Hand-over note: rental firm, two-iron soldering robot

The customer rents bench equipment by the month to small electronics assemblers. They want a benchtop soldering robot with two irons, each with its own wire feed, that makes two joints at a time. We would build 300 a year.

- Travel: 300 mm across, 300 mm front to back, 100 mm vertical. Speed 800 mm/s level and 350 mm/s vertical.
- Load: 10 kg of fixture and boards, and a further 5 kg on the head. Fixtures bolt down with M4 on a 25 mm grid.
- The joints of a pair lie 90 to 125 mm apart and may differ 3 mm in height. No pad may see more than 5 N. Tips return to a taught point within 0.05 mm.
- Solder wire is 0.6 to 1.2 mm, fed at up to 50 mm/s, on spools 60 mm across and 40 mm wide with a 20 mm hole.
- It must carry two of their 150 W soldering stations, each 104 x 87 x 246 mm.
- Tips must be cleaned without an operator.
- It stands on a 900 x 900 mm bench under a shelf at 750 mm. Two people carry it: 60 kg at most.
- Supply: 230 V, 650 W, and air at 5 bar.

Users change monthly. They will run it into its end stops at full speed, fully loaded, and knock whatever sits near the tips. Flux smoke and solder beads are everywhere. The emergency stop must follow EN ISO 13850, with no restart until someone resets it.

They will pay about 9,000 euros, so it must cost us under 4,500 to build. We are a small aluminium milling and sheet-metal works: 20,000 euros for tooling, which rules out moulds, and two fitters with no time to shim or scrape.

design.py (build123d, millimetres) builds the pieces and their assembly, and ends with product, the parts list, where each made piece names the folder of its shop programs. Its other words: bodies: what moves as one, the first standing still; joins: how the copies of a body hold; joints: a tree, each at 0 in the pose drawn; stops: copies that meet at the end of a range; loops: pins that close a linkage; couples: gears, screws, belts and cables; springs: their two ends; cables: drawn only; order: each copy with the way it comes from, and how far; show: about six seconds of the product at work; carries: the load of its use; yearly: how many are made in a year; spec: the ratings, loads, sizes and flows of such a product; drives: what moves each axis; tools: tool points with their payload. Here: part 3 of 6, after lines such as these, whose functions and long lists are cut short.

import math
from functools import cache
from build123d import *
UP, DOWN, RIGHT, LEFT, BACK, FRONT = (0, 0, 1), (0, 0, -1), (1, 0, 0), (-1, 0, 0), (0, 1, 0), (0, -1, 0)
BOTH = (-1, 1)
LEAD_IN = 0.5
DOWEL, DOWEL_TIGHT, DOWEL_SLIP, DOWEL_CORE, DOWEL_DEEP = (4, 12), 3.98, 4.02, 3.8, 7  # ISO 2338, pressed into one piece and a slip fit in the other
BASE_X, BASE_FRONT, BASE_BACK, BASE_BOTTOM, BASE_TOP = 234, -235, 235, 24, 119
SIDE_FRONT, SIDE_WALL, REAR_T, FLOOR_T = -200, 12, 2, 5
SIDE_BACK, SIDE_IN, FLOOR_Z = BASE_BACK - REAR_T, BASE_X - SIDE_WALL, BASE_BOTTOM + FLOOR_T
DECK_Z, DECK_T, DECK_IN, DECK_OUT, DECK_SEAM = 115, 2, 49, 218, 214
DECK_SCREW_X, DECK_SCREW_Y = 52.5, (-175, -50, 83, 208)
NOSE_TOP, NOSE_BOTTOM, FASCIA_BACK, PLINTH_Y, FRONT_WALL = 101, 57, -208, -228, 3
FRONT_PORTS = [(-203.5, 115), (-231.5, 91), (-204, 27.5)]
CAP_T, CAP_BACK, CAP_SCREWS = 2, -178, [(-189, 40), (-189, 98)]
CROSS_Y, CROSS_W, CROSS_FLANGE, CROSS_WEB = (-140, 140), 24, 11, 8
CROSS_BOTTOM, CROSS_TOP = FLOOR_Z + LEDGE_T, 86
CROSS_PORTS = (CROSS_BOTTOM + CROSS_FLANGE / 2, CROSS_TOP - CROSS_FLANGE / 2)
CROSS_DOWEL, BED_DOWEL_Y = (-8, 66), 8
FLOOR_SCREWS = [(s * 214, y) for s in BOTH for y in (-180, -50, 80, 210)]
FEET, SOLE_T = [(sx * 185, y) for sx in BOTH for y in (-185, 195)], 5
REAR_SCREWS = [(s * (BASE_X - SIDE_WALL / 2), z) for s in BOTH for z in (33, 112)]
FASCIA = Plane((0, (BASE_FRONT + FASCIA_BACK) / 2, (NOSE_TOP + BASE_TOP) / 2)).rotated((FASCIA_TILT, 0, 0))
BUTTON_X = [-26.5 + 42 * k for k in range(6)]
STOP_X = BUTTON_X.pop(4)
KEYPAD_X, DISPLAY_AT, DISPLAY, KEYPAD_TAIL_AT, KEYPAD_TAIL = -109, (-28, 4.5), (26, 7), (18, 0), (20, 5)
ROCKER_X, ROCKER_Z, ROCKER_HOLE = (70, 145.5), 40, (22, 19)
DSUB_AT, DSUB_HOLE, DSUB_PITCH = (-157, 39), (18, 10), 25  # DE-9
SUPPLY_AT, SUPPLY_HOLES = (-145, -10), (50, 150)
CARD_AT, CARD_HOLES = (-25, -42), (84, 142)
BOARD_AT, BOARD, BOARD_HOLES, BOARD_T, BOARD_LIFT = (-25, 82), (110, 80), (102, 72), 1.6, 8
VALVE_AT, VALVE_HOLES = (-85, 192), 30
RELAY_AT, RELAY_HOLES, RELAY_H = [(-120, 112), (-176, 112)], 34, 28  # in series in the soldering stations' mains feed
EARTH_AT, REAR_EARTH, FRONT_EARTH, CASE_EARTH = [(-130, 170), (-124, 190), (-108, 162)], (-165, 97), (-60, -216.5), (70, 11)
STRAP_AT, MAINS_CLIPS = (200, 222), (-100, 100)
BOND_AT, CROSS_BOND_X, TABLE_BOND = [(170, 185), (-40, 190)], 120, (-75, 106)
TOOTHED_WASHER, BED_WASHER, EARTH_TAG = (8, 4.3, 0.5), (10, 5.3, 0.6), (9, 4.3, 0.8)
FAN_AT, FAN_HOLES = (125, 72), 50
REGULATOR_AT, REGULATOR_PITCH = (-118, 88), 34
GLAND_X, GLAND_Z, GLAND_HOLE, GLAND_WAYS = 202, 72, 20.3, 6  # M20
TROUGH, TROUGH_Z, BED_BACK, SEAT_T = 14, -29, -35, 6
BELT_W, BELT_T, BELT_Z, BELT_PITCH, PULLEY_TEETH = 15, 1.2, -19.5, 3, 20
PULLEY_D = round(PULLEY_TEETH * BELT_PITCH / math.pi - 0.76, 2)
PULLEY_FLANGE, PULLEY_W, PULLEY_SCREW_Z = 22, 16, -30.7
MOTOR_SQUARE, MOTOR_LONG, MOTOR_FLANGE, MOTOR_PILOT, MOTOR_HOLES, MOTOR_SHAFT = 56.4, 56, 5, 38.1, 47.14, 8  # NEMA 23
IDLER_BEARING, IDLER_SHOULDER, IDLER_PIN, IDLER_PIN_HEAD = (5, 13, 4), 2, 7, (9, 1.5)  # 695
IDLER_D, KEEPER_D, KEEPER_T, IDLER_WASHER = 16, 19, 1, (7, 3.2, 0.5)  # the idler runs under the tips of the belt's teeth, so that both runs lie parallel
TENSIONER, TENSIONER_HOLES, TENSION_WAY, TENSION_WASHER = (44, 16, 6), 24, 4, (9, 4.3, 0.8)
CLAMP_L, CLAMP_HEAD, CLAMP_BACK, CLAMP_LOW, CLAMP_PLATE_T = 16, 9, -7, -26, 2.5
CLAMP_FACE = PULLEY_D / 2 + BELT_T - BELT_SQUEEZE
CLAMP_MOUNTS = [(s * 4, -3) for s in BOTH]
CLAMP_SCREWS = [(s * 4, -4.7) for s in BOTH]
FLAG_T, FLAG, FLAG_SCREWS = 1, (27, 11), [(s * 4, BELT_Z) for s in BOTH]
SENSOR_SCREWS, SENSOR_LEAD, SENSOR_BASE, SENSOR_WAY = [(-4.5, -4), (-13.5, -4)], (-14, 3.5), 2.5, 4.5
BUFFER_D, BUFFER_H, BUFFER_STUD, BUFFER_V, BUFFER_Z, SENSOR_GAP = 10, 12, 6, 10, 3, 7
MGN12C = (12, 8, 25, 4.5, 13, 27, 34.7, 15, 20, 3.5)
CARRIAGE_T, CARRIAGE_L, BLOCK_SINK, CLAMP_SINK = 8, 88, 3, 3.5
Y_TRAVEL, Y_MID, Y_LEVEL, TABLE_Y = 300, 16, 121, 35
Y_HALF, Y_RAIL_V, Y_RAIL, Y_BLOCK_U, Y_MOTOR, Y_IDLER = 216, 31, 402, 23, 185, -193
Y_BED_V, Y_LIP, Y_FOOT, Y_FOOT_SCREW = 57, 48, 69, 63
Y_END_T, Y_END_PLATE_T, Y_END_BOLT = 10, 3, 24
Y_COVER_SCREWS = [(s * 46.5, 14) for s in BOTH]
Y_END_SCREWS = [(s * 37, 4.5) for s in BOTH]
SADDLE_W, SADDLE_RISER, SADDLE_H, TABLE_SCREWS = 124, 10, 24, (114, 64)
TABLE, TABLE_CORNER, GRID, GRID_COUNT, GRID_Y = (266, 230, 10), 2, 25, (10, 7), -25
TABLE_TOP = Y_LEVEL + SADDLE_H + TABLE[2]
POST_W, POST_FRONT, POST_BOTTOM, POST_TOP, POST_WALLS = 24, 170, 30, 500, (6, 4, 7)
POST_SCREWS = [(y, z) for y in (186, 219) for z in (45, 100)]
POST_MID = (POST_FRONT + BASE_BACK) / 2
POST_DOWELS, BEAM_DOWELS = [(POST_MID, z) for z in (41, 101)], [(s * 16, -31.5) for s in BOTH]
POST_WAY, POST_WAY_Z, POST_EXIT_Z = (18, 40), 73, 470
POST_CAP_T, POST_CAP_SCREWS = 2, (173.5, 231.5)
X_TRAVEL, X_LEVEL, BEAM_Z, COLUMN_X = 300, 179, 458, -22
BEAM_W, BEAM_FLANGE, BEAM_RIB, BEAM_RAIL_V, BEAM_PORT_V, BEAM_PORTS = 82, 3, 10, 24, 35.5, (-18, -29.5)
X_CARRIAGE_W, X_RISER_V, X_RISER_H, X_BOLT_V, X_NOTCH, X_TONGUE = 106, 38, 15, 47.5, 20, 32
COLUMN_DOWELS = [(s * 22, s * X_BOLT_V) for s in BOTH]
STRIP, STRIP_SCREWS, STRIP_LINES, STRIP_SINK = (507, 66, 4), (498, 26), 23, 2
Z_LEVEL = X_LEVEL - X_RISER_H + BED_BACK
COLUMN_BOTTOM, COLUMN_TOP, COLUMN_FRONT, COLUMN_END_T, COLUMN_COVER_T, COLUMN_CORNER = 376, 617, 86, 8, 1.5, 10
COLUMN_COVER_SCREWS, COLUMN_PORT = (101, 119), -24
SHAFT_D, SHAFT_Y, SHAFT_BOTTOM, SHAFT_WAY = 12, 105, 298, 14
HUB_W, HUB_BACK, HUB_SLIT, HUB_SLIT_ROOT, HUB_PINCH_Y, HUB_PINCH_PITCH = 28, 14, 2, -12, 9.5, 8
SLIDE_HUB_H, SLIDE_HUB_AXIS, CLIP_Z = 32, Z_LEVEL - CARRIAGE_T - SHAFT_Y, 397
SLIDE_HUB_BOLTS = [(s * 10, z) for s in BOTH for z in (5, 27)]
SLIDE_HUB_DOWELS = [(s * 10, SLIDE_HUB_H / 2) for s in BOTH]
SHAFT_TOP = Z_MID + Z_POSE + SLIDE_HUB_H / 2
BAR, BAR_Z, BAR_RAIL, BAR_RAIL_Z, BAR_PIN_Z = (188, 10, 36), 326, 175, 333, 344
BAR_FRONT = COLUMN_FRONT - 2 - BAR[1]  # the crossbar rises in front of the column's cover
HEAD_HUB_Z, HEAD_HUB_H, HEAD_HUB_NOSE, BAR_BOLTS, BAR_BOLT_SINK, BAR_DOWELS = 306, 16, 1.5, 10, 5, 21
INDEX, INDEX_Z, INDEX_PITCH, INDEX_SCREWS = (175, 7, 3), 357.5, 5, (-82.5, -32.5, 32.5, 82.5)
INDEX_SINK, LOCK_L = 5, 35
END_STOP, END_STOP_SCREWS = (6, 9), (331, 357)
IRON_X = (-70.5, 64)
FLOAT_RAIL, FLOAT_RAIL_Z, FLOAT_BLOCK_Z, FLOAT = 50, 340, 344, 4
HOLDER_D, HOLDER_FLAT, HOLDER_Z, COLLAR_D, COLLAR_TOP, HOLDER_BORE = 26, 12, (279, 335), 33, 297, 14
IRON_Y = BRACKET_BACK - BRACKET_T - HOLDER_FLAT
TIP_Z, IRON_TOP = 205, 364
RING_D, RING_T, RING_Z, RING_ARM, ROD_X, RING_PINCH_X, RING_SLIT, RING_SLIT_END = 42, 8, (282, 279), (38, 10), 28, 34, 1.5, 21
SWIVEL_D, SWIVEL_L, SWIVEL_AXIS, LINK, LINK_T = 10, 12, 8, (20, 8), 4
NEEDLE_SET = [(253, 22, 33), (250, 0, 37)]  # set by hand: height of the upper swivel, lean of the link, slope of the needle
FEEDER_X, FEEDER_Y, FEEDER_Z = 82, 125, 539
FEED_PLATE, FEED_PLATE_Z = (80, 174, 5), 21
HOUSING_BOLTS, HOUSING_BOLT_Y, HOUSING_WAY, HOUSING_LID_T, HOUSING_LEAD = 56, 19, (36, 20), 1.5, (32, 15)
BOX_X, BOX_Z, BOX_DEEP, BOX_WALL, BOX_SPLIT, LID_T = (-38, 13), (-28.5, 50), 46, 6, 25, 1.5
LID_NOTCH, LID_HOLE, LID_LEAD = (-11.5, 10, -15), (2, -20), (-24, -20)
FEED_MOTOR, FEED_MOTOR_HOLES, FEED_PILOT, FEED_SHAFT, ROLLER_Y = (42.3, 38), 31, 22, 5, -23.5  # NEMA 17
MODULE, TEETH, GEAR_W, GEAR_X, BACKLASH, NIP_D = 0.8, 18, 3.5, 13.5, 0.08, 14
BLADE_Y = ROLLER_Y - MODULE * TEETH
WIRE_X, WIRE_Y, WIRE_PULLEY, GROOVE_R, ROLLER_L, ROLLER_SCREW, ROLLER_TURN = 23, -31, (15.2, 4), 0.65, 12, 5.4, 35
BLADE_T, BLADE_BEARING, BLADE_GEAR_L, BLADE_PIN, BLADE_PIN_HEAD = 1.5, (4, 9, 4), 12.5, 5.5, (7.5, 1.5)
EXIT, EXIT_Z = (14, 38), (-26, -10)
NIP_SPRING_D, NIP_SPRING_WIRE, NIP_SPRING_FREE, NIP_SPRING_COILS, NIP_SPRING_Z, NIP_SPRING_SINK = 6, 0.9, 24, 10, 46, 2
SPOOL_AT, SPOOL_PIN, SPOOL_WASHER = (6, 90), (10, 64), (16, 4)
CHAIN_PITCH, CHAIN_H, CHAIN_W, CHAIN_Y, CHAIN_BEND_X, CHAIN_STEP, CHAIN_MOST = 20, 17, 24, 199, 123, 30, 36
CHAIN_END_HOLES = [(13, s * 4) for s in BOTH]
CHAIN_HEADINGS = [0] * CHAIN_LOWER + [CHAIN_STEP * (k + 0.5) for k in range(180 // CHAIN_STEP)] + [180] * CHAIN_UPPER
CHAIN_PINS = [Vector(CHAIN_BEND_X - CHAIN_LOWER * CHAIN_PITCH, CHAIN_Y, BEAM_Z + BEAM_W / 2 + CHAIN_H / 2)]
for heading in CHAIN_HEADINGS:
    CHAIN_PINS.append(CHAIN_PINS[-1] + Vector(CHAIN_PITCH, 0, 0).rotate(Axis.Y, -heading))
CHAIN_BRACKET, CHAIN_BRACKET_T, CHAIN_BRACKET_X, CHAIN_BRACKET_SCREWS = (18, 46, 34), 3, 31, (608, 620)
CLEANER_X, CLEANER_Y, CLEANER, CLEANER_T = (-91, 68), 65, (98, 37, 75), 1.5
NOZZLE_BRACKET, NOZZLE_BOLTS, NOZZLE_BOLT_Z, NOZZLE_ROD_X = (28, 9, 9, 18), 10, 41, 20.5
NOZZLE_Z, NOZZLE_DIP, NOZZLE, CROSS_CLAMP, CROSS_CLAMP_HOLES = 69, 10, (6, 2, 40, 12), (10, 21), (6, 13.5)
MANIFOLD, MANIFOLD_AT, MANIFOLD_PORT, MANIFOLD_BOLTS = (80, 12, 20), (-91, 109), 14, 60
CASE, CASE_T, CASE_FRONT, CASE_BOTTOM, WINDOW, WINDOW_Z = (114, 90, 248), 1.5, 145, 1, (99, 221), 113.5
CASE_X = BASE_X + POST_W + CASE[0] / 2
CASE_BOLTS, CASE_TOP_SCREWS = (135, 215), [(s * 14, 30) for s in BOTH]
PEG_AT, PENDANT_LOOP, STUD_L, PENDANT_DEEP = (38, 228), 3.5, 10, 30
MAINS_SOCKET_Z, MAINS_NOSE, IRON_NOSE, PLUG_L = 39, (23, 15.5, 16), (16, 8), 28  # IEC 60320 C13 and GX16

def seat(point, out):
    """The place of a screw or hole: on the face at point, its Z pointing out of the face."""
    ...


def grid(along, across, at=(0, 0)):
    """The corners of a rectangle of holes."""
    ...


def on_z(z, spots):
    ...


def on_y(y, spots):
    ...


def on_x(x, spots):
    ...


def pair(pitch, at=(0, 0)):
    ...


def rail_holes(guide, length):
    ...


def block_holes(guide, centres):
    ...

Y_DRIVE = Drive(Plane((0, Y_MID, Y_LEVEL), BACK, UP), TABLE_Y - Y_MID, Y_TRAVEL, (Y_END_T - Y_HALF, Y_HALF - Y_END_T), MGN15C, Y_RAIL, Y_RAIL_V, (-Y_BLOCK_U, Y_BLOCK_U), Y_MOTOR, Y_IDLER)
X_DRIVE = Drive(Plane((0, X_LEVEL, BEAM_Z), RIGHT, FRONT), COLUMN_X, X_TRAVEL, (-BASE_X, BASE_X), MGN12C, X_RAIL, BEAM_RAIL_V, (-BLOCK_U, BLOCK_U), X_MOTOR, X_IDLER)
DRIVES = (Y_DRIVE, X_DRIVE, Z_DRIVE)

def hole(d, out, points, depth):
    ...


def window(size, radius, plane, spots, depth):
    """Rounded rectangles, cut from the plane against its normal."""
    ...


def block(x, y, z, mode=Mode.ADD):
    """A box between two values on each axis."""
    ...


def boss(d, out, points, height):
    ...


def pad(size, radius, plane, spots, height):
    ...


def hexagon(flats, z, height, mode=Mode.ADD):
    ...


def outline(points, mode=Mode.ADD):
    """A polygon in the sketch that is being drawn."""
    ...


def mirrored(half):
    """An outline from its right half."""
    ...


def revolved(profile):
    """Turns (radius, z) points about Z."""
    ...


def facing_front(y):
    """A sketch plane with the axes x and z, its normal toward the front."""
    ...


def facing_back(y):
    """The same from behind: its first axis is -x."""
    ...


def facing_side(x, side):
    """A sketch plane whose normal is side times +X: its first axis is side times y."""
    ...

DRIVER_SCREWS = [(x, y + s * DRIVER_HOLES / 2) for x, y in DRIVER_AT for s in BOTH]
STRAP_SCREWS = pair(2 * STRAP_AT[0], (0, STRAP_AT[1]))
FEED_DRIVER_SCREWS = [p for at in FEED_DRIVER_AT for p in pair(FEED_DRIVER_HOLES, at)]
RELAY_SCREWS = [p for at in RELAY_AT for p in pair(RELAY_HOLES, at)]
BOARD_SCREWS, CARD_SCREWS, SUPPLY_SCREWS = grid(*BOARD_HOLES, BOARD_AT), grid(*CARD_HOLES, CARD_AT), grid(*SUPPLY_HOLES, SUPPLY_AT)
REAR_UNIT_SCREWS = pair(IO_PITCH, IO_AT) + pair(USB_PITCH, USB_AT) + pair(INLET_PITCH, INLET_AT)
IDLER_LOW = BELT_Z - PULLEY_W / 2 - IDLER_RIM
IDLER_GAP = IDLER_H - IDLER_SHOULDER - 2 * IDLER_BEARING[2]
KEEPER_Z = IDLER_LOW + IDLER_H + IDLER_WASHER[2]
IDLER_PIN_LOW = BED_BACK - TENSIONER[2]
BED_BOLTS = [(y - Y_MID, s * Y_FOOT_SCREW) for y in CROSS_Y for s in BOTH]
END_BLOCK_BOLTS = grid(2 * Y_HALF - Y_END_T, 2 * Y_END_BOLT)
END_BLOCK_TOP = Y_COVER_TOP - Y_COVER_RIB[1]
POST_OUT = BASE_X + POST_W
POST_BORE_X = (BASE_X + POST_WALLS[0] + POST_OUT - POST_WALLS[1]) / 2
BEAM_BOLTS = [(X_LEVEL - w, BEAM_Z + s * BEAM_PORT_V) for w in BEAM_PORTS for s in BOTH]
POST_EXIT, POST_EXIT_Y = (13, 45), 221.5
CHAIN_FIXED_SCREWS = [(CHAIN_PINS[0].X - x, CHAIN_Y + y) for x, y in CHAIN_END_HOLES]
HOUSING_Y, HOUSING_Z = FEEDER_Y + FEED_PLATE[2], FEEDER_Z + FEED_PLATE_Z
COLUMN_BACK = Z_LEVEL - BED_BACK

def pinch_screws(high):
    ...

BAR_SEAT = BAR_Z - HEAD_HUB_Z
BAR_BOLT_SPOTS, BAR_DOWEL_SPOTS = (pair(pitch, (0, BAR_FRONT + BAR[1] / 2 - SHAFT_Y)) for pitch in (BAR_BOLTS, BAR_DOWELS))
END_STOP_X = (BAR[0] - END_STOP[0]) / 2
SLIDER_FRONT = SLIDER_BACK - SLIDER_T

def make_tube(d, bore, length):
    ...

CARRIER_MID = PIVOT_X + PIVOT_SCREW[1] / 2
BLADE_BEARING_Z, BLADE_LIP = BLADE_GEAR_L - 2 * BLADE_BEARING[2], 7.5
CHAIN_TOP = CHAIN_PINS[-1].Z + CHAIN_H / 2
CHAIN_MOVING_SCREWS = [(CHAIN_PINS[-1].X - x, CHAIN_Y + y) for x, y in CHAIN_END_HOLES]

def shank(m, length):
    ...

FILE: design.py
@cache
def make_block(guide):
    wide, high, _, _, total, body, long, along, across, deep = guide
    with BuildPart() as part:
        with BuildSketch(Plane.YZ):
            Rectangle(body, round(0.76 * total), align=(Align.CENTER, Align.MAX))
            with Locations((0, high - total + 0.3)):
                Rectangle(wide + 0.6, total, align=(Align.CENTER, Align.MAX), mode=Mode.SUBTRACT)
            with Locations(*pair(wide, (0, high - total - 2.2))):
                Circle(0.98)
        extrude(amount=long / 2, both=True)
        for s in BOTH:
            block((s * (long / 2 - 5), s * long / 2), (-body, body), (-0.4, 0), Mode.SUBTRACT)
        hole(3, UP, on_z(0, grid(along, across)), deep)
    return part.part


def make_buffer():
    with BuildPart() as part:
        revolved([*shank(3, BUFFER_STUD), (BUFFER_D / 2, 0), (BUFFER_D / 2, BUFFER_H - 0.5), (BUFFER_D / 2 - 0.5, BUFFER_H), (0, BUFFER_H)])
    return part.part


def make_stepper(square, long, pilot, shaft, brake=0):
    """The fixed part of a stepper motor, its face at z = 0."""
    with BuildPart() as part:
        with BuildSketch() as face:
            Rectangle(square, square)
            chamfer(face.vertices(), 3 if square < 50 else 2)
        extrude(amount=-long)
        boss(pilot, UP, [(0, 0, 0)], 1.6)
        if square > 50:
            window((16, 16), 4, Plane.XY.offset(-MOTOR_FLANGE), grid(MOTOR_HOLES + 6, MOTOR_HOLES + 6), long)
            hole(5.1, UP, on_z(0, grid(MOTOR_HOLES, MOTOR_HOLES)), MOTOR_FLANGE)
            block((-square / 2 - 6, -square / 2), (-8, 8), (-long + 1, -long + 11))
        else:
            hole(3, UP, on_z(0, grid(FEED_MOTOR_HOLES, FEED_MOTOR_HOLES)), 4.5)
            block((-8, 8), (square / 2, square / 2 + 4), (-long + 2, -long + 11))
        if brake:
            boss(50, DOWN, [(0, 0, -long)], brake)
        hole(shaft + 0.1, UP, [(0, 0, 1.6)], long - 4)
    return part.part


def make_rotor(shaft, reach, inside):
    with BuildPart() as part:
        revolved([(0, -inside), (shaft / 2, -inside), (shaft / 2, reach - LEAD_IN), (shaft / 2 - LEAD_IN, reach), (0, reach)])
        block((shaft / 2 - 0.5, shaft), (-shaft, shaft), (2.5, reach), Mode.SUBTRACT)
    return part.part


def make_pulley():
    low = BELT_Z - PULLEY_W / 2
    with BuildPart() as part:
        with BuildSketch(Plane.XY.offset(low)):
            Circle(PULLEY_D / 2)
            with PolarLocations(PULLEY_D / 2 - 0.3, PULLEY_TEETH):
                Circle(0.95, mode=Mode.SUBTRACT)
        extrude(amount=PULLEY_W)
        boss(PULLEY_FLANGE, UP, [(0, 0, low - 1), (0, 0, low + PULLEY_W)], 1)
        boss(18, DOWN, [(0, 0, low - 1)], 4.5)
        hole(MOTOR_SHAFT, UP, [(0, 0, 0)], 40)
        for out in (RIGHT, BACK):
            hole(3, out, [Vector(out) * 9 + (0, 0, PULLEY_SCREW_Z)], 7)
    return part.part


def make_belt(drive):
    with BuildPart() as part:
        with BuildSketch(Plane.XY.offset(BELT_Z)):
            with Locations(((drive.motor + drive.idler) / 2, 0)):
                SlotCenterToCenter(drive.motor - drive.idler, PULLEY_D + 2 * BELT_T)
                SlotCenterToCenter(drive.motor - drive.idler, PULLEY_D, mode=Mode.SUBTRACT)
            with Locations((drive.idler, 0)):
                with PolarLocations(IDLER_D / 2 + 0.9, PULLEY_TEETH // 2, 90 + 180 / PULLEY_TEETH, 180):
                    Circle(0.9)
        extrude(amount=BELT_W / 2, both=True)
    return part.part


def make_bearing_ring(bearing, race, outer):
    return make_tube(bearing[1], race + 0.4, bearing[2]) if outer else make_tube(race, bearing[0], bearing[2])


def make_home_sensor():
    with BuildPart() as part:
        block((-18, 6), (-7.5, 7), (0, SENSOR_BASE))
        for s in BOTH:
            block((0, 6), (s * 2, s * 6), (0, 14))
        hole(3.2, UP, on_z(SENSOR_BASE, SENSOR_SCREWS), SENSOR_BASE)
    return part.part


FOOT_TOP = 38


def make_foot():
    with BuildPart() as part:
        revolved([(0, SOLE_T), (21.5, SOLE_T), (19, 9), (12, 15.5), (4, 16), (4, FOOT_TOP - 1), (3, FOOT_TOP), (0, FOOT_TOP)])
    return part.part


def make_foot_sole():
    with BuildPart() as part:
        revolved([(0, 0), (20, 0), (21.5, 1.5), (21.5, SOLE_T), (0, SOLE_T)])
    return part.part


def make_push_button():
    with BuildPart() as part:
        revolved([(0, -20), (6.5, -20), (6.5, -14), (8, -14), (8, 0), (9, 0), (9, 0.8), (7.5, 1.8), (6.3, 1.8), (6.3, 0.6), (6, 0.6), (6, 1.6), (0, 1.8)])
        for s in BOTH:
            block((s * 3 - 0.3, s * 3 + 0.3), (-1.4, 1.4), (-26, -20))
    return part.part


def make_stop_body():
    with BuildPart() as part:
        revolved([(0, -26), (7.5, -26), (7.5, -14), (8, -14), (8, 0), (10, 0), (10, 5), (8, 7), (0, 7)])
        for x, y in grid(6, 7):
            block((x - 0.3, x + 0.3), (y - 1.4, y + 1.4), (-32, -26))
    return part.part


def make_stop_head():
    with BuildPart() as part:
        revolved([(0, 7), (6, 7), (6, 10), (12, 10), (12.5, 14), (11, 16.5), (7, 18), (0, 18.5)])
        with PolarLocations(13.6, 12):
            Cylinder(1.8, 40, mode=Mode.SUBTRACT)
    return part.part


def make_rocker_body():
    """Snaps into the panel, whose face is z = 0."""
    wide, high = (v - 0.2 for v in ROCKER_HOLE)
    with BuildPart() as part:
        pad((26, 21), 1, Plane.XY, [(0, 0)], 2)
        pad((wide, high), 1.6, Plane.XY, [(0, 0)], -14)
        window((18, 14), 0.5, Plane.XY.offset(2), [(0, 0)], 5)
        with BuildSketch(Plane.XZ):
            for s in BOTH:
                outline([(s * wide / 2, -FRONT_WALL), (s * (wide / 2 + 0.5), -FRONT_WALL), (s * wide / 2, -FRONT_WALL - 5)])
        extrude(amount=4, both=True)
        for x, y in grid(9, 9):
            block((x - 0.4, x + 0.4), (y - 2.4, y + 2.4), (-21, -14))
    return part.part


def make_rocker():
    with BuildPart() as part:
        with BuildSketch(Plane.XZ):
            outline([(-8.8, -3), (8.8, -3), (8.8, 2.3), (0, 2.8), (-8.8, 5.5)])
        extrude(amount=6.8, both=True)
    return part.part


def make_keypad():
    with BuildPart() as part:
        pad((33, 23), 2, Plane.XY, [(DISPLAY_AT[0], 0)], 0.8)
        pad((52, 23), 2, Plane.XY, [(KEYPAD_TAIL_AT[0], 0)], 0.8)
        pad((20, 21), 1, Plane.XY, [(-10, 0)], 0.3)
        pad((7.5, 6), 1.5, Plane.XY, [(DISPLAY_AT[0] + 9.5 * k, -5.5) for k in (-1, 0, 1)], 1.4)
        pad((8.5, 6), 1.5, Plane.XY, [(0.5, 5), (0.5, -2), (11.5, 1.5), (11.5, -5.5), (22.5, 5), (22.5, -2), (34.5, 2.5), (34.5, -5.5)], 1.4)
        window(DISPLAY, 1.6, Plane.XY.offset(1), [DISPLAY_AT], 2)
        pad((KEYPAD_TAIL[0] - 2, KEYPAD_TAIL[1] - 1), 0.5, Plane.XY, [KEYPAD_TAIL_AT], -9)
    return part.part


def make_keypad_display():
    with BuildPart() as part:
        pad((DISPLAY[0] - 0.04, DISPLAY[1] - 0.04), 1.6, Plane.XY.offset(0.7), [DISPLAY_AT], -7)
    return part.part


def make_panel_socket(hole_size, pitch, wall, deep):
    """A socket behind a panel whose inner face is z = 0."""
    with BuildPart() as part:
        pad((pitch + 7, hole_size[1] + 3), 2, Plane.XY, [(0, 0)], -4)
        pad((hole_size[0] - 0.6, hole_size[1] - 0.6), 2, Plane.XY.offset(-deep), [(0, 0)], deep + wall + 1.5)
        window((hole_size[0] - 3, hole_size[1] - 3), 1.5, Plane.XY.offset(wall + 1.5), [(0, 0)], 5)
        hole(3, UP, on_z(0, pair(pitch)), 4)
    return part.part


JACK_POST = 5


def make_pendant_plug():
    """Its face, at z = 0, bears on the two jack posts."""
    with BuildPart() as part:
        pad((31, 14), 2, Plane.XY, [(0, 0)], 10)
        with BuildSketch(Plane.XZ):
            outline(mirrored([(9, 10), (9, 24), (5, 32)]))
        extrude(amount=6.5, both=True)
        boss(8, UP, [(0, 0, 32)], 6)
        pad((DSUB_HOLE[0] - 3.2, DSUB_HOLE[1] - 3.2), 1.5, Plane.XY, [(0, 0)], -8)
        hole(3.2, UP, on_z(10, pair(DSUB_PITCH)), 10)
    return part.part


def make_plug_screw():
    with BuildPart() as part:
        revolved([*shank(3, 13), (2.8, 0), (2.8, 15), (2.2, 16), (0, 16)])
    return part.part


def make_supply():
    with BuildPart() as part:
        block((-57.5, 57.5), (-107.5, 107.5), (0, 30))
        block((-57.5, 57.5), (92, 107.5), (16, 30), Mode.SUBTRACT)
        for k in range(10):
            block((k * 9.5 - 43.5, k * 9.5 - 42), (94, 106), (16, 22))
        window((4, 50), 2, Plane.XY.offset(30), [(k * 8, -50) for k in range(-4, 5)], 2)
        hole(4, DOWN, on_z(0, grid(*SUPPLY_HOLES)), 5)
    return part.part


def make_motion_card():
    with BuildPart() as part:
        block((-50, 50), (-75, 75), (0, 2))
        block((-50, 50), (-66, 66), (0, 24))
        for x in (-43, 43):
            block((x - 5, x + 5), (-58, 58), (24, 32))
        hole(3.4, UP, on_z(2, grid(*CARD_HOLES)), 2)
    return part.part


def make_driver(wide, long, high, pitch):
    """A stepper driver on its finned plate, with a row of plug-in terminals along +X."""
    with BuildPart() as part:
        block((-wide / 2, wide / 2), (-long / 2, long / 2), (0, 3))
        block((-wide / 2, wide / 2), (7 - long / 2, long / 2 - 7), (0, high))
        window((3, long - 24), 1, Plane.XY.offset(high), [(x, 0) for x in range(6 - int(wide / 2), int(wide / 2) - 18, 6)], 5)
        block((wide / 2 - 12, wide / 2 - 2), (12 - long / 2, long / 2 - 12), (high, high + 8))
        hole(3.4, UP, [(0, s * pitch / 2, 3) for s in BOTH], 3)
    return part.part


def make_valve():
    with BuildPart() as part:
        block((-19, 19), (-10, 10), (0, 3))
        block((-11, 11), (-12, 12), (0, 26))
        block((-10, 10), (-11, 11), (26, 54))
        for s in BOTH:
            boss(10, (0, s, 0), [(0, s * 12, 17)], 8)
        hole(3.4, UP, on_z(3, pair(VALVE_HOLES)), 3)
    return part.part


def make_iron_relay():
    """Switches both poles of the stations' mains feed; its terminals are on top."""
    with BuildPart() as part:
        block((-21, 21), (-10, 10), (0, 3))
        block((-13, 13), (-10, 10), (0, RELAY_H))
        hole(3.4, UP, on_z(3, pair(RELAY_HOLES)), 3)
    return part.part


def make_fan():
    with BuildPart() as part:
        pad((60, 60), 4, Plane.XY, [(0, 0)], -15)
        hole(57, UP, [(0, 0, 0)], 15)
        boss(26, DOWN, [(0, 0, -1)], 14)
        with PolarLocations(0, 2, angular_range=180):
            with Locations((0, 0, -14)):
                Box(59, 4, 2)
        with PolarLocations(20, 7):
            with Locations((0, 0, -7)):
                Box(16, 12, 1, rotation=(35, 0, 0))
        hole(4, UP, on_z(0, grid(FAN_HOLES, FAN_HOLES)), 15)
    return part.part


def make_regulator():
    """Filter and regulator with gauge, on a bracket whose back is z = 0; Y is up."""
    with BuildPart() as part:
        block((-22, 22), (-7, 7), (0, 5))
        block((-15, 15), (-14, 12), (5, 35))
        boss(24, BACK, [(0, 12, 20)], 18)
        boss(26, FRONT, [(0, -14, 20)], 42)
        boss(26, UP, [(0, 0, 35)], 10)
        for s in BOTH:
            boss(11, (s, 0, 0), [(s * 15, 0, 20)], 10)
        hole(4, DOWN, on_z(0, pair(REGULATOR_PITCH)), 5)
    return part.part


def make_grommet(d, wall, lip):
    r = d / 2
    with BuildPart() as part:
        revolved([(r - lip, -lip), (r + lip, -lip), (r + lip, 0), (r, 0), (r, wall), (r + lip, wall), (r + lip, wall + lip), (r - lip, wall + lip)])
    return part.part


def make_slot_liner(slot, radius, wall, t):
    """Lines a slot that the harness passes; its flange is at z = 0."""
    with BuildPart() as part:
        pad(slot, radius, Plane.XY, [(0, 0)], -wall)
        pad([v + 4 * t for v in slot], radius + 2 * t, Plane.XY, [(0, 0)], 1.5 * t)
        window([v - 2 * t for v in slot], radius - t, Plane.XY.offset(1.5 * t), [(0, 0)], wall + 1.5 * t)
    return part.part


def make_sensor_sleeve():
    r, floor = SENSOR_WAY / 2, TROUGH_Z - BED_BACK
    with BuildPart() as part:
        revolved([(1.3, -1), (r + 1, -1), (r + 1, 0), (r, 0), (r, floor - 0.5), (1.3, floor - 0.5)])
    return part.part


GLAND_THREAD = 8


def make_gland():
    """Grips a station's mains lead and its iron's lead; its shoulder is at z = 0."""
    with BuildPart() as part:
        revolved([(0, -GLAND_THREAD), (10, -GLAND_THREAD), (10, 7), (11.5, 7), (11.5, 19), (9, 23), (0, 23)])
        hexagon(24, 0, 4)
        hexagon(24, 7, 9)
        hole(5, UP, on_z(23, pair(GLAND_WAYS)), 23 + GLAND_THREAD)
    return part.part


def make_cable_clip():
    with BuildPart() as part:
        block((0, 9), (-6, 6), (-4, 4))
        hole(6, UP, [(4.5, 0, 4)], 8)
    return part.part


def make_iron():
    """Tip, sleeve nut, heater barrel, handle, and plug with its ring nut; the handle's collar stops on the holder."""
    r, low, top = HOLDER_BORE / 2 - 0.02, HOLDER_Z[0], HOLDER_Z[1]
    with BuildPart() as part:
        revolved([(0, TIP_Z), (0.5, TIP_Z), (2.2, TIP_Z + 12), (2.2, TIP_Z + 18), (6.5, TIP_Z + 18.5), (6.5, TIP_Z + 22), (5.2, TIP_Z + 23), (6.2, TIP_Z + 27), (6.2, low - 8), (5, low - 2), (r - 0.5, low - 1), (r, low),
                  (r, top), (r + 1, top), (r + 1, top + 2), (6, top + 2), (6, top + 4), (7.5, top + 4), (7.5, top + 9), (4.8, top + 9), (4.8, IRON_TOP - 6), (4, IRON_TOP - 5), (3.5, IRON_TOP), (0, IRON_TOP)])
    return part.part


def make_push_in():
    with BuildPart() as part:
        revolved([*shank(5, 4), (4, 0), (4, 12), (4.5, 12), (4.5, 14), (0, 14)])
        hexagon(9, 0, 7)
        hole(4, UP, [(0, 0, 14)], 10)
        hole(2.5, DOWN, [(0, 0, -4)], 10)
    return part.part


UNION = (9, 26, 10)  # diameter, length, depth of each socket


def make_hose_union():
    d, long, deep = UNION
    half = [(d / 2 - 1, 2), (d / 2 - 0.5, 3), (d / 2, 3), (d / 2, long / 2 - 3), (d / 2 - 1.5, long / 2 - 3), (d / 2 - 1.5, long / 2 - 1.5), (d / 2, long / 2 - 1.5), (d / 2, long / 2), (2, long / 2), (2, long / 2 - deep), (1.25, long / 2 - deep)]
    with BuildPart() as part:
        revolved([*half, *[(r, -z) for r, z in reversed(half)]])
    return part.part


FLOW_PORT = -6


def make_flow_valve():
    """An elbow with a throttle, screwed into the nozzle, whose end is at z = 0; its inlet points along +Y."""
    with BuildPart() as part:
        revolved([(0, -19), (3, -19), (3, -16), (1.5, -16), (1.5, -14), (3.5, -14), (3.5, -11), (4.8, -11), (4.8, 0), (2.5, 0), (2.5, 3.5), (0, 3.5)])
        boss(8.5, BACK, [(0, 0, FLOW_PORT)], 16)
        hole(2.5, UP, [(0, 0, 3.5)], 11)
        hole(4, BACK, [(0, 16, FLOW_PORT)], 10)
        hole(2.5, BACK, [(0, 6, FLOW_PORT)], 6)
    return part.part


def chain_cheeks(outer):
    """The cheeks round one joint of the chain: outer ones with holes, at x = 0, or inner ones with pins, at x = CHAIN_PITCH."""
    r, wide = CHAIN_H / 2, CHAIN_W / 2
    for s in BOTH:
        near, far, way = (wide - 1.4, wide, 1) if outer else (wide - 3, wide - 1.6, -1)
        x = 0 if outer else CHAIN_PITCH
        boss(CHAIN_H - 0.2, (0, s, 0), [(x, s * near, 0)], far - near)
        block((x, x + way * CHAIN_PITCH / 2), (s * near, s * far), (0.1 - r, r - 0.1))
        block((r + 0.2, CHAIN_PITCH - r - 0.2), (s * (wide - 3), s * wide), (-r, r))
        if outer:
            hole(5.2, (0, s, 0), [(0, s * wide, 0)], far - near)
        else:
            boss(5, (0, s, 0), [(x, s * far, 0)], wide - far)


def make_chain_link():
    with BuildPart() as part:
        chain_cheeks(True)
        chain_cheeks(False)
        for s in BOTH:
            block((7.5, CHAIN_PITCH - 7.5), (3 - CHAIN_W / 2, CHAIN_W / 2 - 3), (s * (CHAIN_H / 2 - 1.4), s * CHAIN_H / 2))
    return part.part

def make_chain_end(moving):
    """An end bracket, open on the inside of the bend, with a comb to which the leads are tied; the moving one has two M3 inserts."""
    floor, mid = -CHAIN_H / 2, CHAIN_PITCH / 2
    spots = [(x if moving else CHAIN_PITCH - x, y, floor) for x, y in CHAIN_END_HOLES]
    with BuildPart() as part:
        chain_cheeks(moving)
        block((mid - 1, mid + 8) if moving else (mid - 8, mid + 1), (-CHAIN_W / 2, CHAIN_W / 2), (floor, floor + 3))
        root, way = (mid + 8, 1) if moving else (mid - 8, -1)
        for y in (-6, 0, 6):
            block((root, root + way * 5), (y - 1.2, y + 1.2), (floor + 1.5, floor + 3))
            block((root + way * 5, root + way * 7), (y - 2.2, y + 2.2), (floor + 1.5, floor + 3))
        hole(3 if moving else 3.4, DOWN, spots, 3)
    return part.part


STATION_DISPLAY, STATION_BACK, IRON_SOCKET_Z = (0, 204), CASE[1] - 2, GLAND_Z - CASE_BOTTOM


def make_station():
    """A 150 W soldering station; its face fills the window of the case."""
    face = facing_front(-0.5)
    with BuildPart() as part:
        block((-52, 52), (CASE_T, STATION_BACK), (1, CASE[2] - CASE_T))
        chamfer(part.edges().filter_by(Axis.X).group_by(Axis.Z)[-1], 2)
        pad((WINDOW[0] - 0.6, WINDOW[1] - 0.6), 1, facing_front(CASE_T), [(0, WINDOW_Z)], CASE_T + 0.5)
        window((WINDOW[0] + 2, 0.8), 0.3, face, [(0, 159.5)], 0.4)
        window((31, 16), 1, face, [STATION_DISPLAY], 1.5)
        pad((11, 17), 1, face, [(-31, 206)], 1.5)
        pad((7, 6), 1, face, [(-31, 209)], 4)
        boss(15, FRONT, [(-31, -0.5, 172)], 3)
        hole(10, FRONT, [(-31, -3.5, 172)], 6)
        boss(5.5, FRONT, [(32, -0.5, 211), (32, -0.5, 200)], 1.5)
        boss(6, FRONT, [(0, -0.5, 219)], 1)
        window((70, 3), 1.5, facing_back(STATION_BACK), [(0, z) for z in range(150, 231, 8)], 2)
        window(MAINS_NOSE[:2], 3, facing_back(STATION_BACK), [(0, MAINS_SOCKET_Z)], MAINS_NOSE[2])
        hole(IRON_NOSE[0], BACK, [(0, STATION_BACK, IRON_SOCKET_Z)], IRON_NOSE[1])
        hole(3, UP, on_z(CASE[2] - CASE_T, CASE_TOP_SCREWS), 8)
    return part.part


def make_mains_plug():
    wide, high, deep = MAINS_NOSE
    with BuildPart() as part:
        pad((wide + 0.05, high + 0.05), 3, Plane.XY, [(0, 0)], -deep)
        pad((wide + 3, high + 3), 3, Plane.XY, [(0, 0)], PLUG_L - 8)
        boss(9, UP, [(0, 0, 0)], PLUG_L)
    return part.part


def make_iron_plug():
    r, deep = IRON_NOSE[0] / 2, IRON_NOSE[1]
    with BuildPart() as part:
        revolved([(0, -deep), (r - LEAD_IN, -deep), (r, LEAD_IN - deep), (r, 0), (r + 1.5, 0), (r + 1.5, 8), (r - 0.5, 8), (r - 0.5, PLUG_L - 8), (4.5, PLUG_L - 5), (4.5, PLUG_L), (0, PLUG_L)])
    return part.part


def make_station_display():
    with BuildPart() as part:
        pad((31, 16), 1, facing_front(1), [STATION_DISPLAY], 1.2)
    return part.part


PENDANT_SCREEN, PENDANT_KEYS = (-57, 61, 49), (-147, 54, 92)


def pendant_outline(inset):
    """Seen from the front, with the peg at the origin."""
    with BuildSketch() as shape:
        outline(mirrored([(37 - inset, inset - 205), (36 - inset, -98), (46.5 - inset, -71), (46.5 - inset, -16 - 0.8 * inset), (0, -5 - inset)]))
        fillet([v for v in shape.vertices() if -100 < v.Y < -60], 30)
        fillet([v for v in shape.vertices() if abs(v.X) < 0.01], 90)
        fillet([v for v in shape.vertices() if v.Y < -190 or (abs(v.X) > 40 and v.Y > -25)], 3)
    return shape.sketch


def make_pendant_back():
    """The rubbered body and its loop; the back is at z = 0, the face toward +Z."""
    with BuildPart() as part:
        extrude(pendant_outline(0), amount=PENDANT_DEEP - 2)
        chamfer(part.faces().sort_by(Axis.Z)[0].edges(), 2)
        with BuildSketch(Plane.XY.offset(9)):
            outline(mirrored([(28, -14), (22, 3), (6, PENDANT_LOOP + 4)]))
            outline(mirrored([(22.5, -14), (18.5, 0), (5, PENDANT_LOOP)]), Mode.SUBTRACT)
        extrude(amount=10)
        extrude(Pos(0, 0, PENDANT_DEEP - 2) * pendant_outline(4.5), amount=-4, mode=Mode.SUBTRACT)
        with Locations(*[(s * 38.3, y, PENDANT_DEEP / 2) for s in BOTH for y in range(-190, -105, 8)]):
            Cylinder(2.5, PENDANT_DEEP - 12, mode=Mode.SUBTRACT)
        boss(10, FRONT, [(0, -205, 13)], 6)
    return part.part


def make_pendant_face():
    top = Plane.XY.offset(PENDANT_DEEP)
    with BuildPart() as part:
        extrude(Pos(0, 0, PENDANT_DEEP - 6) * pendant_outline(4.5), amount=6)
        window(PENDANT_SCREEN[1:], 1.5, top, [(0, PENDANT_SCREEN[0])], 2)
        window(PENDANT_KEYS[1:], 3, top, [(0, PENDANT_KEYS[0])], 1)
    return part.part


def make_pendant_bezel():
    with BuildPart() as part:
        pad(PENDANT_SCREEN[1:], 1.5, Plane.XY.offset(PENDANT_DEEP - 2), [(0, PENDANT_SCREEN[0])], 2)
        window((55, 43), 0.5, Plane.XY.offset(PENDANT_DEEP), [(0, PENDANT_SCREEN[0])], 2)
    return part.part


def make_pendant_screen():
    with BuildPart() as part:
        pad((55, 43), 0.5, Plane.XY.offset(PENDANT_DEEP - 2), [(0, PENDANT_SCREEN[0])], 1.2)
    return part.part


def make_pendant_keys():
    base, top, columns = Plane.XY.offset(PENDANT_DEEP - 1), PENDANT_KEYS[0] + PENDANT_KEYS[2] / 2, (-18.5, -6.2, 6.2, 18.5)
    with BuildPart() as part:
        pad(PENDANT_KEYS[1:], 3, base, [(0, PENDANT_KEYS[0])], 0.8)
        pad((11, 9), 1.5, base, [(s * 18.5, top - 9) for s in BOTH], 2)
        pad((16, 9), 1.5, base, [(0, top - 9)], 2)
        rows = [top - 21 - 11.3 * k for k in range(3)]
        pad((10, 9), 1.5, base, [*[(x, y) for x in columns[::2] for y in rows[::2]], *[(columns[3], y) for y in rows]], 2)
        pad((12, 11), 1.5, base, [(columns[1], rows[1])], 2)
        with BuildSketch(base):
            with Locations((columns[1], rows[1])):
                with PolarLocations(10, 4):
                    RegularPolygon(5, 3)
        extrude(amount=2)
        pad((10.5, 7.5), 1.2, base, [(x, top - 55 - 9.6 * k) for x in columns for k in range(4)], 2)
    return part.part


# Where things stand

HERE = Location()
FLOOR = Pos(0, 0, FLOOR_Z)
TABLE_AT = Pos(0, TABLE_Y, TABLE_TOP - TABLE[2])
HEAD = Pos(COLUMN_X, 0, 0)
IRONS = [HEAD * Pos(x, 0, 0) for x in IRON_X]
IRON_AXES = [at * Pos(0, IRON_Y, 0) for at in IRONS]
RINGS = [at * Pos(0, 0, z) for at, z in zip(IRON_AXES, RING_Z)]
UPPER_SWIVELS = [at * Plane((ROD_X, -SWIVEL_AXIS, z), DOWN, BACK).location for at, (z, _, _) in zip(IRON_AXES, NEEDLE_SET)]
LINKS = [at * Rot(0, 0, -lean) * Pos(LINK[0] / 2, 0, -LINK_T) for at, (_, lean, _) in zip(UPPER_SWIVELS, NEEDLE_SET)]
LOWER_SWIVELS = [at * Pos(LINK[0] / 2, 0, LINK_T) * Rot(0, 0, lean + 90 - slope) for at, (_, lean, slope) in zip(LINKS, NEEDLE_SET)]
NEEDLE_HOLDERS = [at * Pos(-SWIVEL_D / 2, 0, SWIVEL_AXIS) * Rot(0, 90, 0) for at in LOWER_SWIVELS]
BAR_RAIL_AT = HEAD * Plane((0, BAR_FRONT, BAR_RAIL_Z), RIGHT, FRONT).location
FLOAT_RAILS = [at * Plane((0, SLIDER_FRONT, FLOAT_RAIL_Z), UP, FRONT).location for at in IRONS]
SLIDE_HUB = Pos(COLUMN_X, SHAFT_Y, SHAFT_TOP - SLIDE_HUB_H) * Rot(0, 0, 180)
HEAD_HUB = Pos(COLUMN_X, SHAFT_Y, HEAD_HUB_Z)
COLUMN_ENDS = [HEAD * Pos(0, 0, COLUMN_TOP - COLUMN_END_T), HEAD * Pos(0, 0, COLUMN_BOTTOM + COLUMN_END_T) * Rot(0, 180, 0)]
FEEDERS = [HEAD * Pos(s * FEEDER_X, FEEDER_Y, FEEDER_Z) for s in BOTH]
HOUSINGS = [HEAD * Pos(s * FEEDER_X, HOUSING_Y, HOUSING_Z) * Rot(0, 90 - 90 * s, 0) for s in BOTH]
LID_Z = (FEED_PLATE[1] + HOUSING_LID_T) / 2
FEED_MOTORS = [at * Plane((BOX_X[1] - BOX_WALL, ROLLER_Y, 0), BACK, RIGHT).location for at in FEEDERS]
ROLLERS = [at * Plane((GEAR_X, ROLLER_Y, 0), FRONT, RIGHT).location * Rot(0, 0, -ROLLER_TURN) for at in FEEDERS]
BLADES = [at * Plane((GEAR_X, BLADE_Y, 0), FRONT, RIGHT).location * Rot(0, 0, ROLLER_TURN + 180 / TEETH) for at in FEEDERS]
NIP_SPRINGS = [at * seat((CARRIER_MID, NIP_SPRING_SINK, NIP_SPRING_Z), FRONT) for at in FEEDERS]
OUTLETS = [at * Pos(WIRE_X, WIRE_Y, EXIT_Z[0]) for at in FEEDERS]
SPOOLS = [at * seat((SPOOL_AT[0], 0, SPOOL_AT[1]), FRONT) for at in FEEDERS]
CLEANERS = [Pos(x, TABLE_Y + CLEANER_Y, TABLE_TOP) for x in CLEANER_X]
NOZZLE_BRACKETS = [at * Pos(-CLEANER[0] / 2, 0, 0) for at in CLEANERS]
CROSS_CLAMPS = [at * Plane((-NOZZLE_ROD_X, CLEANER[1] / 2 - CROSS_CLAMP_HOLES[0], NOZZLE_Z), RIGHT, BACK).location for at in NOZZLE_BRACKETS]
NOZZLES = [at * Rot(0, 0, NOZZLE_DIP) * Pos(-NOZZLE[2] / 2, 0, CROSS_CLAMP_HOLES[1]) * Rot(0, 90, 0) for at in CROSS_CLAMPS]
MANIFOLD_PLACE = TABLE_AT * Pos(*MANIFOLD_AT, TABLE[2])
PUSH_INS = [MANIFOLD_PLACE * seat((x * MANIFOLD[0] / 2, y * MANIFOLD[1] / 2, MANIFOLD_PORT), (x, y, 0)) for x, y, _ in (LEFT, RIGHT, BACK)]
UNION_AT = Pos(-170, PUSH_INS[0].position.Y, 162) * Rot(0, -110, 0)
CASES = [Pos(s * CASE_X, CASE_FRONT, CASE_BOTTOM) for s in BOTH]
PEG_PLACE = CASES[0] * Plane((PEG_AT[0], 0, PEG_AT[1]), RIGHT, FRONT).location
PENDANT = PEG_PLACE * Pos(0, 0, 2)
LINK_PLACES = [Pos(pin) * Rot(0, -heading, 0) for pin, heading in zip(CHAIN_PINS, [*CHAIN_HEADINGS, 180])]
Y_ENDS = [Y_DRIVE.frame * Rot(0, 0, turn) for turn in (180, 0)]
MOTORS = [d.frame * Pos(d.motor, 0, BED_BACK) for d in DRIVES]
IDLERS = [d.frame * Pos(d.idler, 0, 0) for d in DRIVES]
IDLER_BEARINGS = [at * Pos(0, 0, IDLER_LOW + IDLER_SHOULDER + k * (IDLER_BEARING[2] + IDLER_GAP)) for at in IDLERS for k in (0, 1)]
BLADE_BEARINGS = [at * Pos(0, 0, BLADE_BEARING_Z + k * BLADE_BEARING[2]) for at in BLADES for k in (0, 1)]
BUTTONS = [FASCIA.location * Pos(x, 0, 0) for x in (*BUTTON_X, STOP_X)]
ROCKERS = [Plane((x, PLINTH_Y, ROCKER_Z), RIGHT, FRONT).location for x in ROCKER_X]
LEAD_GROMMETS = [*[at * Pos(-HOUSING_LEAD[0], HOUSING_LEAD[1], s * LID_Z - HOUSING_LID_T / 2) for at in HOUSINGS for s in BOTH], *[at * Pos(*LID_LEAD, BOX_Z[1] - LID_T) for at in FEEDERS]]
DSUB = Plane((DSUB_AT[0], PLINTH_Y, DSUB_AT[1]), RIGHT, FRONT).location


def on_rear(spot, y=SIDE_BACK):
    return Plane((spot[0], y, spot[1]), LEFT, BACK).location


# Earth points: toothed washer and tag lie on the face at z = 0. The first five are screwed to the bottom plate, three inside and two below; the others have a screw or stud in the wall and a nut.
FLOOR_EARTHS = [FLOOR * Pos(x, y, 0) for x, y in EARTH_AT] + [seat(p, DOWN) for p in on_z(BASE_BOTTOM, STRAP_SCREWS)]
WALL_EARTHS = [(seat((REAR_EARTH[0], SIDE_BACK, REAR_EARTH[1]), FRONT), REAR_T), (Pos(*FRONT_EARTH, BASE_BOTTOM + FRONT_WALL), FRONT_WALL),
               *[(at * seat((-s * CASE[0] / 2, *CASE_EARTH), (-s, 0, 0)), CASE_T) for s, at in zip(BOTH, CASES)]]
# Bonds, each with a screw of its own: two on the bottom plate, and from these a wire each to the rear cross member and the table.
BONDS = [*[FLOOR * Pos(x, y, 0) for x, y in BOND_AT], seat((CROSS_BOND_X, CROSS_Y[1] + CROSS_W / 2, CROSS_PORTS[0]), BACK), TABLE_AT * seat((*TABLE_BOND, 0), DOWN)]
EARTHS, EARTH_STACK = FLOOR_EARTHS + [at for at, _ in WALL_EARTHS] + BONDS, TOOTHED_WASHER[2] + EARTH_TAG[2]
CLIPS = [*[HEAD * Pos(s * BEAM_W / 2, HOUSING_Y + HOUSING_LEAD[1], CLIP_Z) * Rot(0, 0, 90 - 90 * s) for s in BOTH],
         *[Plane((x, CROSS_Y[1] + s * CROSS_W / 2, CROSS_PORTS[1]), (0, s, 0), RIGHT).location for s in BOTH for x in MAINS_CLIPS]]
EXIT_LINERS = [facing_side(-BASE_X, 1).location * Pos(POST_EXIT_Y, POST_EXIT_Z), facing_back(BASE_BACK).location * Pos(-POST_BORE_X, POST_EXIT_Z)]


# Fasteners: each set is (piece, body, places). The copies of a piece are numbered in this order.
# Screws on the moving parts and the drives go in with medium thread locker, but for those that are loosened to set something.

SETS, PRESSED = {}, {}


def fasten(name, piece, body, frame, out, points):
    SETS[name] = (piece, body, [frame * seat(p, out) for p in points])


def dowel(name, host, body, frame, out, points):
    """Dowels that are pressed halfway into a face of the host."""
    fasten(name, "Dowel", body, frame, out, [Vector(p) - Vector(out) * DOWEL[1] / 2 for p in points])
    PRESSED[name] = host


def places(piece):
    return [at for kind, _, spots in SETS.values() if kind == piece for at in spots]


def copies(*names):
    """The names of the copies in these sets."""
    found, count = [], {}
    for name, (piece, _, spots) in SETS.items():
        first = count.get(piece, 0)
        count[piece] = first + len(spots)
        found += [f"{piece}-{first + k + 1}" for k in range(len(spots)) if name in names]
    return found


for s, hand in zip(BOTH, ("left", "right")):
    out = (s, 0, 0)
    fasten(f"{hand} side", "Cap screw M5x16", "frame", HERE, out, on_x(s * (BASE_X - 6), [(y, z) for y in CROSS_Y for z in CROSS_PORTS]))
    fasten(f"{hand} cap front", "Button screw M3x8", "frame", HERE, out, on_x(s * (BASE_X + CAP_T), FRONT_PORTS))
    fasten(f"{hand} cap side", "Button screw M4x10", "frame", HERE, out, on_x(s * (BASE_X + CAP_T), CAP_SCREWS))
    fasten(f"{hand} post", "Cap screw M6x16", "frame", HERE, out, on_x(s * (BASE_X + POST_WALLS[0]), POST_SCREWS))
    fasten(f"{hand} beam", "Cap screw M5x16", "frame", HERE, out, on_x(s * (BASE_X + POST_WALLS[0]), BEAM_BOLTS))
    dowel(f"{hand} post dowels", f"{hand.title()} side-1", "frame", HERE, out, on_x(s * BASE_X, POST_DOWELS))
    dowel(f"{hand} beam dowels", "Beam-1", "frame", X_DRIVE.frame, out, on_x(s * BASE_X, BEAM_DOWELS))
    fasten(f"{hand} post cap", "Button screw M3x8", "frame", HERE, UP, [(s * (BASE_X + POST_W / 2), y, POST_TOP + POST_CAP_T) for y in POST_CAP_SCREWS])
    fasten(f"{hand} case", "Button screw M4x6", "frame", HERE, out, [(s * (POST_OUT + CASE_T), POST_MID, z) for z in CASE_BOLTS])
    fasten(f"{hand} column cover", "Button screw M3x6", "column", HEAD, out, [(s * BEAM_W / 2, y, z) for y in COLUMN_COVER_SCREWS for z in (COLUMN_BOTTOM + COLUMN_END_T / 2, COLUMN_TOP - COLUMN_END_T / 2)])
for k, y in enumerate(CROSS_Y, 1):
    for way, out, spot in (("left", LEFT, (-SIDE_IN, *CROSS_DOWEL)), ("right", RIGHT, (SIDE_IN, *CROSS_DOWEL)), ("top", UP, (Y_FOOT_SCREW, BED_DOWEL_Y, CROSS_TOP))):
        dowel(f"cross {k} {way}", f"Cross member-{k}", "frame", Pos(0, y, 0), out, [spot])
dowel("column dowels", "X carriage-1", "column", X_DRIVE.carriage, UP, on_z(X_RISER_H, COLUMN_DOWELS))
dowel("slide dowels", "Z slide-1", "head", SLIDE_HUB, BACK, on_y(-SLIDE_HUB_AXIS, SLIDE_HUB_DOWELS))
dowel("bar dowels", "Head clamp-1", "head", HEAD_HUB, UP, on_z(BAR_SEAT, BAR_DOWEL_SPOTS))
for k, at in enumerate(BONDS):
    fasten(f"bond {k}", "Button screw M4x6", "table" if at is BONDS[-1] else "frame", at, UP, [(0, 0, EARTH_STACK)])
fasten("bottom", "Button screw M4x10", "frame", HERE, DOWN, on_z(BASE_BOTTOM, FLOOR_SCREWS))
fasten("supply", "Button screw M4x8", "frame", HERE, DOWN, on_z(BASE_BOTTOM, SUPPLY_SCREWS))
fasten("card", "Button screw M3x6", "frame", FLOOR, UP, on_z(2, CARD_SCREWS))
fasten("drivers", "Cap screw M3x8", "frame", FLOOR, UP, on_z(3, DRIVER_SCREWS + FEED_DRIVER_SCREWS + RELAY_SCREWS + pair(VALVE_HOLES, VALVE_AT)))
fasten("board", "Button screw M3x6", "frame", FLOOR, UP, on_z(BOARD_LIFT + BOARD_T, BOARD_SCREWS))
fasten("earth", "Button screw M4x6", "frame", FLOOR, UP, on_z(EARTH_STACK, EARTH_AT))
fasten("straps", "Button screw M4x6", "frame", HERE, DOWN, on_z(BASE_BOTTOM - EARTH_STACK, STRAP_SCREWS))
for name, (at, wall) in zip(("rear", "front"), WALL_EARTHS):
    fasten(f"{name} earth", "Button screw M4x10", "frame", at, DOWN, [(0, 0, -wall)])
fasten("rear", "Button screw M4x8", "frame", HERE, BACK, on_y(BASE_BACK, REAR_SCREWS))
fasten("fan", "Button screw M4x10", "frame", HERE, BACK, on_y(BASE_BACK, grid(FAN_HOLES, FAN_HOLES, FAN_AT)))
fasten("rear sockets", "Button screw M3x6", "frame", HERE, BACK, on_y(BASE_BACK, REAR_UNIT_SCREWS))
fasten("regulator", "Button screw M4x6", "frame", HERE, FRONT, on_y(SIDE_BACK, pair(REGULATOR_PITCH, REGULATOR_AT)))
fasten("deck", "Button screw M3x8", "frame", HERE, UP, [(s * DECK_SCREW_X, y, DECK_Z + DECK_T) for s in BOTH for y in DECK_SCREW_Y])
for axis, d, bed, carriage in zip("YXZ", DRIVES, ("frame", "frame", "column"), ("table", "column", "head")):
    under_head = d.guide[1] - d.guide[3]
    fasten(f"{axis} rails", f"Cap screw M3x{10 if under_head > 4 else 8}", bed, d.frame, UP, on_z(d.seat + under_head, d.rail_screws))
    fasten(f"{axis} motor", "Cap screw M4x10", bed, d.frame, DOWN, on_z(BED_BACK - MOTOR_FLANGE, grid(MOTOR_HOLES, MOTOR_HOLES, (d.motor, 0))))
    fasten(f"{axis} pulley", "Set screw M3x5", f"{axis} rotor", d.frame, RIGHT, [(d.motor + MOTOR_SHAFT / 2 - 0.5 + 5, 0, PULLEY_SCREW_Z)])
    fasten(f"{axis} pulley side", "Set screw M3x5", f"{axis} rotor", d.frame, BACK, [(d.motor, MOTOR_SHAFT / 2 + 5, PULLEY_SCREW_Z)])
    fasten(f"{axis} tensioner", "Cap screw M4x12", bed, d.frame, DOWN, on_z(IDLER_PIN_LOW - TENSION_WASHER[2], pair(TENSIONER_HOLES, (d.idler, 0))))
    fasten(f"{axis} jack", "Set screw M3x8", bed, d.frame, LEFT, [(d.idler - TENSIONER_HOLES / 2 - 2 - 8, 0, IDLER_PIN_LOW + TENSIONER[2] / 2)])
    fasten(f"{axis} idler", "Button screw M3x8", bed, d.frame, UP, [(d.idler, 0, KEEPER_Z + KEEPER_T)])
    fasten(f"{axis} sensor", "Button screw M3x8", bed, d.frame, UP, on_z(TROUGH_Z + SENSOR_BASE, d.sensor_screws))
    fasten(f"{axis} blocks", "Cap screw M3x8", carriage, d.carriage, UP, on_z(CARRIAGE_T - BLOCK_SINK, block_holes(d.guide, d.blocks)))
    fasten(f"{axis} clamp", "Cap screw M3x10", carriage, d.carriage, UP, on_z(CARRIAGE_T - CLAMP_SINK, CLAMP_MOUNTS))
    fasten(f"{axis} clamp plate", "Button screw M3x8", carriage, d.carriage, BACK, on_y(CLAMP_FACE + CLAMP_PLATE_T, CLAMP_SCREWS))
    for end, (out, spots) in zip(("low", "high"), d.buffers):
        fasten(f"{axis} {end} buffers", "Buffer", carriage, d.carriage, out, spots)
    fasten(f"{axis} flag", "Button screw M2.5x5", carriage, d.carriage, FRONT, on_y(-FLAG_T / 2, FLAG_SCREWS))
fasten("bed", "Cap screw M5x16", "frame", Y_DRIVE.frame, UP, on_z(TROUGH_Z + BED_WASHER[2], BED_BOLTS))
fasten("end blocks", "Cap screw M4x25", "frame", Y_DRIVE.frame, UP, on_z(END_BLOCK_TOP - 6, END_BLOCK_BOLTS))
for end, at in zip(("front", "rear"), Y_ENDS):
    fasten(f"{end} plate cover", "Button screw M3x10", "frame", at, RIGHT, on_x(Y_HALF + Y_END_PLATE_T, Y_COVER_SCREWS))
    fasten(f"{end} plate block", "Button screw M4x10", "frame", at, RIGHT, on_x(Y_HALF + Y_END_PLATE_T, Y_END_SCREWS))
fasten("table", "Cap screw M5x14", "table", TABLE_AT, UP, on_z(TABLE[2] - 5.5, grid(*TABLE_SCREWS)))
fasten("manifold", "Cap screw M3x16", "table", TABLE_AT, DOWN, on_z(0, pair(MANIFOLD_BOLTS, MANIFOLD_AT)))
fasten("strip", "Button screw M3x8", "frame", HERE, FRONT, on_y(POST_FRONT - STRIP[2] + STRIP_SINK, grid(*STRIP_SCREWS, (0, BEAM_Z))))
fasten("column", "Cap screw M5x25", "column", X_DRIVE.carriage, DOWN, on_z(0, grid(2 * BEAM_PORT_V, 2 * X_BOLT_V)))
fasten("chain fixed", "Button screw M3x8", "frame", HERE, UP, on_z(BEAM_Z + BEAM_W / 2 + 3, CHAIN_FIXED_SCREWS))
fasten("chain moving", "Button screw M3x6", "column", HERE, UP, on_z(CHAIN_TOP + CHAIN_BRACKET_T, CHAIN_MOVING_SCREWS))
fasten("chain bracket", "Button screw M3x6", "column", HERE, BACK, [(CHAIN_BRACKET_X, COLUMN_BACK + CHAIN_BRACKET_T, z) for z in CHAIN_BRACKET_SCREWS])
for end, at in zip(("top", "foot"), COLUMN_ENDS):
    fasten(f"column {end}", "Cap screw M4x12", "column", at, UP, on_z(COLUMN_END_T - 4.2, pair(2 * BEAM_PORT_V, (0, Z_LEVEL - COLUMN_PORT))))
fasten("slide hub", "Button screw M4x35", "head", SLIDE_HUB, BACK, on_y(HUB_BACK, SLIDE_HUB_BOLTS))
fasten("head hub", "Cap screw M4x25", "head", HEAD_HUB, DOWN, on_z(BAR_BOLT_SINK, BAR_BOLT_SPOTS))
for hub, at, high in (("slide", SLIDE_HUB, SLIDE_HUB_H), ("head", HEAD_HUB, HEAD_HUB_H)):
    fasten(f"{hub} pinch", "Cap screw M4x25", "head", at, RIGHT, on_x(HUB_W / 2, pinch_screws(high)))
    fasten(f"{hub} pin", "Cross pin", "head", at, RIGHT, [(-HUB_W / 2, 0, high / 2)])
    PRESSED[f"{hub} pin"] = "Head shaft-1"
fasten("bar rail", "Cap screw M3x10", "head", BAR_RAIL_AT, UP, [(x, 0, MGN12C[1] - MGN12C[3]) for x in rail_holes(MGN12C, BAR_RAIL)])
fasten("index", "Cap screw M3x8", "head", HEAD, BACK, [(x, BAR_FRONT + BAR[1] - INDEX_SINK, INDEX_Z) for x in INDEX_SCREWS])
fasten("end stops", "Cap screw M3x16", "head", HEAD, FRONT, [(s * END_STOP_X, BAR_FRONT - END_STOP[1], z) for s in BOTH for z in END_STOP_SCREWS])
